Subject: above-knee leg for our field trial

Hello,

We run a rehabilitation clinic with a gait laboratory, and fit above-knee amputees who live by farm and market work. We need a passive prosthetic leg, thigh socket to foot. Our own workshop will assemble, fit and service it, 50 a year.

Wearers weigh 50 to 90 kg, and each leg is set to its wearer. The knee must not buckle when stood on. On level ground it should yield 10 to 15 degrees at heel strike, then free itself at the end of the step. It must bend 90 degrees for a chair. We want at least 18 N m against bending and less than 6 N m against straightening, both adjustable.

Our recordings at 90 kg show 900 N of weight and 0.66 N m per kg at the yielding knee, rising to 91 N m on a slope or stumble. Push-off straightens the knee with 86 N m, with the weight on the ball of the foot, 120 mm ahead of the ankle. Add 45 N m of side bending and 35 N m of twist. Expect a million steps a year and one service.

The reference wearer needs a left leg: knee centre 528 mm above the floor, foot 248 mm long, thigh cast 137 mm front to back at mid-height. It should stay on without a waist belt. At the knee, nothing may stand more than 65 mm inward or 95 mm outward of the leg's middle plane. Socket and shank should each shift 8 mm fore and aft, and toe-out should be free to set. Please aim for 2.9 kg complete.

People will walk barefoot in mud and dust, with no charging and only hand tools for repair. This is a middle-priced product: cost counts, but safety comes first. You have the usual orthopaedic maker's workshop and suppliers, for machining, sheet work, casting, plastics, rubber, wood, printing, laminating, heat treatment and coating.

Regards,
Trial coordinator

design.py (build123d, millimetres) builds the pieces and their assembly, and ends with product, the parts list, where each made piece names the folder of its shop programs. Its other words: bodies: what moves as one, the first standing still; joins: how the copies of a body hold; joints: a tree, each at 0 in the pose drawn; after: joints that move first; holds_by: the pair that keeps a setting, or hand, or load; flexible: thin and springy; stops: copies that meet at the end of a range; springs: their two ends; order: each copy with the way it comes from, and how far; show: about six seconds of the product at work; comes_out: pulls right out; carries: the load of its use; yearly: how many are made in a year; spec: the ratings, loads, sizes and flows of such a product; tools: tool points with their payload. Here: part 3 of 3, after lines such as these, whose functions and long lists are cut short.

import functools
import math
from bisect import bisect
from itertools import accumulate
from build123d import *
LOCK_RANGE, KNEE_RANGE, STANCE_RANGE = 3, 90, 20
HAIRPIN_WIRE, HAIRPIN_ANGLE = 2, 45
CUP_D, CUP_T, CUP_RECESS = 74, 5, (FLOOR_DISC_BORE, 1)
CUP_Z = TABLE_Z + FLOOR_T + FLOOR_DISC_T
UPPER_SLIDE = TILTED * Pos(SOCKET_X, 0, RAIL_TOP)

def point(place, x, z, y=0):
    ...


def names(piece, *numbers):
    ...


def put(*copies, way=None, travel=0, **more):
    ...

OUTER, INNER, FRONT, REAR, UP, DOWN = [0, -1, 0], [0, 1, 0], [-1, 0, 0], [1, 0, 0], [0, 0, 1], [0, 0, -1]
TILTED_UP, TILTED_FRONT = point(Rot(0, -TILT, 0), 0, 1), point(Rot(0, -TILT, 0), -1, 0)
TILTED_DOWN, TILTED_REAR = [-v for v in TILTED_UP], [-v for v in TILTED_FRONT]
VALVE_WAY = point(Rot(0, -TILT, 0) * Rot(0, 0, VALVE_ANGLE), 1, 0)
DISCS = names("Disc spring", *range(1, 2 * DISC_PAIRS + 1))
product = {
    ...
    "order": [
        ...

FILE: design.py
        {"group": "rear block", "steps": [put("Rear block-1"), put(*names("Block dowel", 1, 2), way=OUTER, travel=12), put(*names("Block dowel", 3, 4), way=INNER, travel=12)]},
        {"group": "shell", "steps": [put("Socket-1"), put("Floor disc-1", way=TILTED_UP, travel=270), put("Suction valve-1", way=VALVE_WAY, travel=12)]},
        {"group": "cup", "steps": [put("Socket cup-1"), put("Cup seal-1", way=TILTED_DOWN, travel=8), put("End pad-1", way=TILTED_UP, travel=10)]},
        {"group": "socket", "steps": [
            put("Socket connector-1"),
            put(*names("Slide washer", 1, 2), way=TILTED_UP, travel=25),
            put(*names("Slide bolt", 1, 2), way=TILTED_UP, travel=35),
            put("Collar-1", way=TILTED_UP, travel=25),
            put("@shell", way=TILTED_UP, travel=15),
            put("@cup", way=TILTED_UP, travel=270),
            put(*names("Socket washer", 1, 2, 3, 4), way=TILTED_DOWN, travel=25),
            put(*names("Socket bolt", 1, 2, 3, 4), way=TILTED_DOWN, travel=40),
            put("T-nut-2", way=TILTED_DOWN, travel=10)]},
        {"group": "pylon", "steps": [put("Pylon-1"), put("Ankle plug-1", way=DOWN, travel=55), put("Cross pin-1", way=INNER, travel=45), put("Pylon clamp-1", way=UP, travel=20)]},
        {"group": "foot", "steps": [
            put("Ankle block-1"),
            put("Heel layer-2", "Upper forefoot layer-1", way=DOWN, travel=20),
            put("Heel layer-1", "Lower forefoot layer-1", way=DOWN, travel=20),
            put("Cord ply-1", way=DOWN, travel=20),
            put("Foot-1", in_place="poured")]},
        put("Inner plate-1"),
        put("Knee bush-2", way=OUTER, travel=12),
        put("@rear block", way=OUTER, travel=20),
        put(*names("Plate screw", 3, 4), way=INNER, travel=20),
        put("Bias spring-1", way=FRONT, travel=25),
        put("@latch", way=FRONT, travel=90),
        put("Lock pin-1", way=INNER, travel=75),
        put("Latch pin-2", "Stop pin-1", way=OUTER, travel=50),
        put("Latch screw-2", way=INNER, travel=20),
        put("@large damper", way=INNER, travel=115),
        put("Hub thrust washer-4", way=OUTER, travel=100),
        put("Hub thrust cage-2", way=OUTER, travel=100),
        put("Hub thrust washer-3", way=OUTER, travel=100),
        put("Link key-1", way=TILTED_REAR, travel=30),
        put("Link key-2", way=TILTED_FRONT, travel=30),
        put("@stance unit", way=OUTER, travel=100),
        put("Hub thrust washer-1", way=OUTER, travel=70),
        put("Hub thrust cage-1", way=OUTER, travel=70),
        put("Hub thrust washer-2", way=OUTER, travel=70),
        put("@outer plate", way=OUTER, travel=70),
        put(*names("Plate screw", 1, 2), way=OUTER, travel=20),
        put("Hairpin clip-1", way=point(Rot(0, -HAIRPIN_ANGLE, 0), 1, 0), travel=20),
        put("Damper key-1", way=TILTED_REAR, travel=30),
        put("Damper key-2", way=TILTED_FRONT, travel=30),
        put("@small damper", way=OUTER, travel=60),
        *[put(copy, way=OUTER, travel=45) for copy in ("Damper washer-1", *DISCS)],
        put("Shaft washer-1", way=OUTER, travel=30),
        put("Nut washer-1", way=OUTER, travel=30),
        put("Lock nut-1", way=OUTER, travel=30),
        put("T-nut-1", way=REAR, travel=75),
        put("Pylon connector-1", way=DOWN, travel=20),
        put(*names("Slide screw", 1, 2), way=DOWN, travel=20),
        put("@pylon", way=DOWN, travel=55),
        put("Clamp screw-1", way=FRONT, travel=25),
        put("@foot", way=DOWN, travel=70),
        put("Foot washer-1", way=DOWN, travel=55),
        put("Foot bolt-1", way=DOWN, travel=100),
        put("@socket", way=TILTED_FRONT, travel=75),
    ],
    "show": [
        {"move": {"stance": STANCE_RANGE}, "seconds": 0.9},
        {"move": {"stance": 0}, "seconds": 0.9},
        {"move": {"lock": LOCK_RANGE}, "seconds": 0.5},
        {"move": {"knee": 65}, "seconds": 1.6},
        {"move": {"knee": 0, "clutch": 65}, "seconds": 1.6},
        {"move": {"lock": 0}, "seconds": 0.5},
    ],
    "carries": [{"on": ["Socket-1"], "newtons": 900}],  # a wearer of 90 kg
    "tools": [{"on": "Socket cup-1", "at": point(UPPER_SLIDE, 0, CUP_Z + CUP_T), "payload_kg": 90}],
    "spec": {
        "grams": 2900,
        # 20 deg of stance flexion at 90 kg; the latch carries that and the wearer's weight on the 35 mm between the two axes
        "loads": [{"joint": "knee", "newton_metres": 122}, {"joint": "stance", "newton_metres": 91}],
    },
}
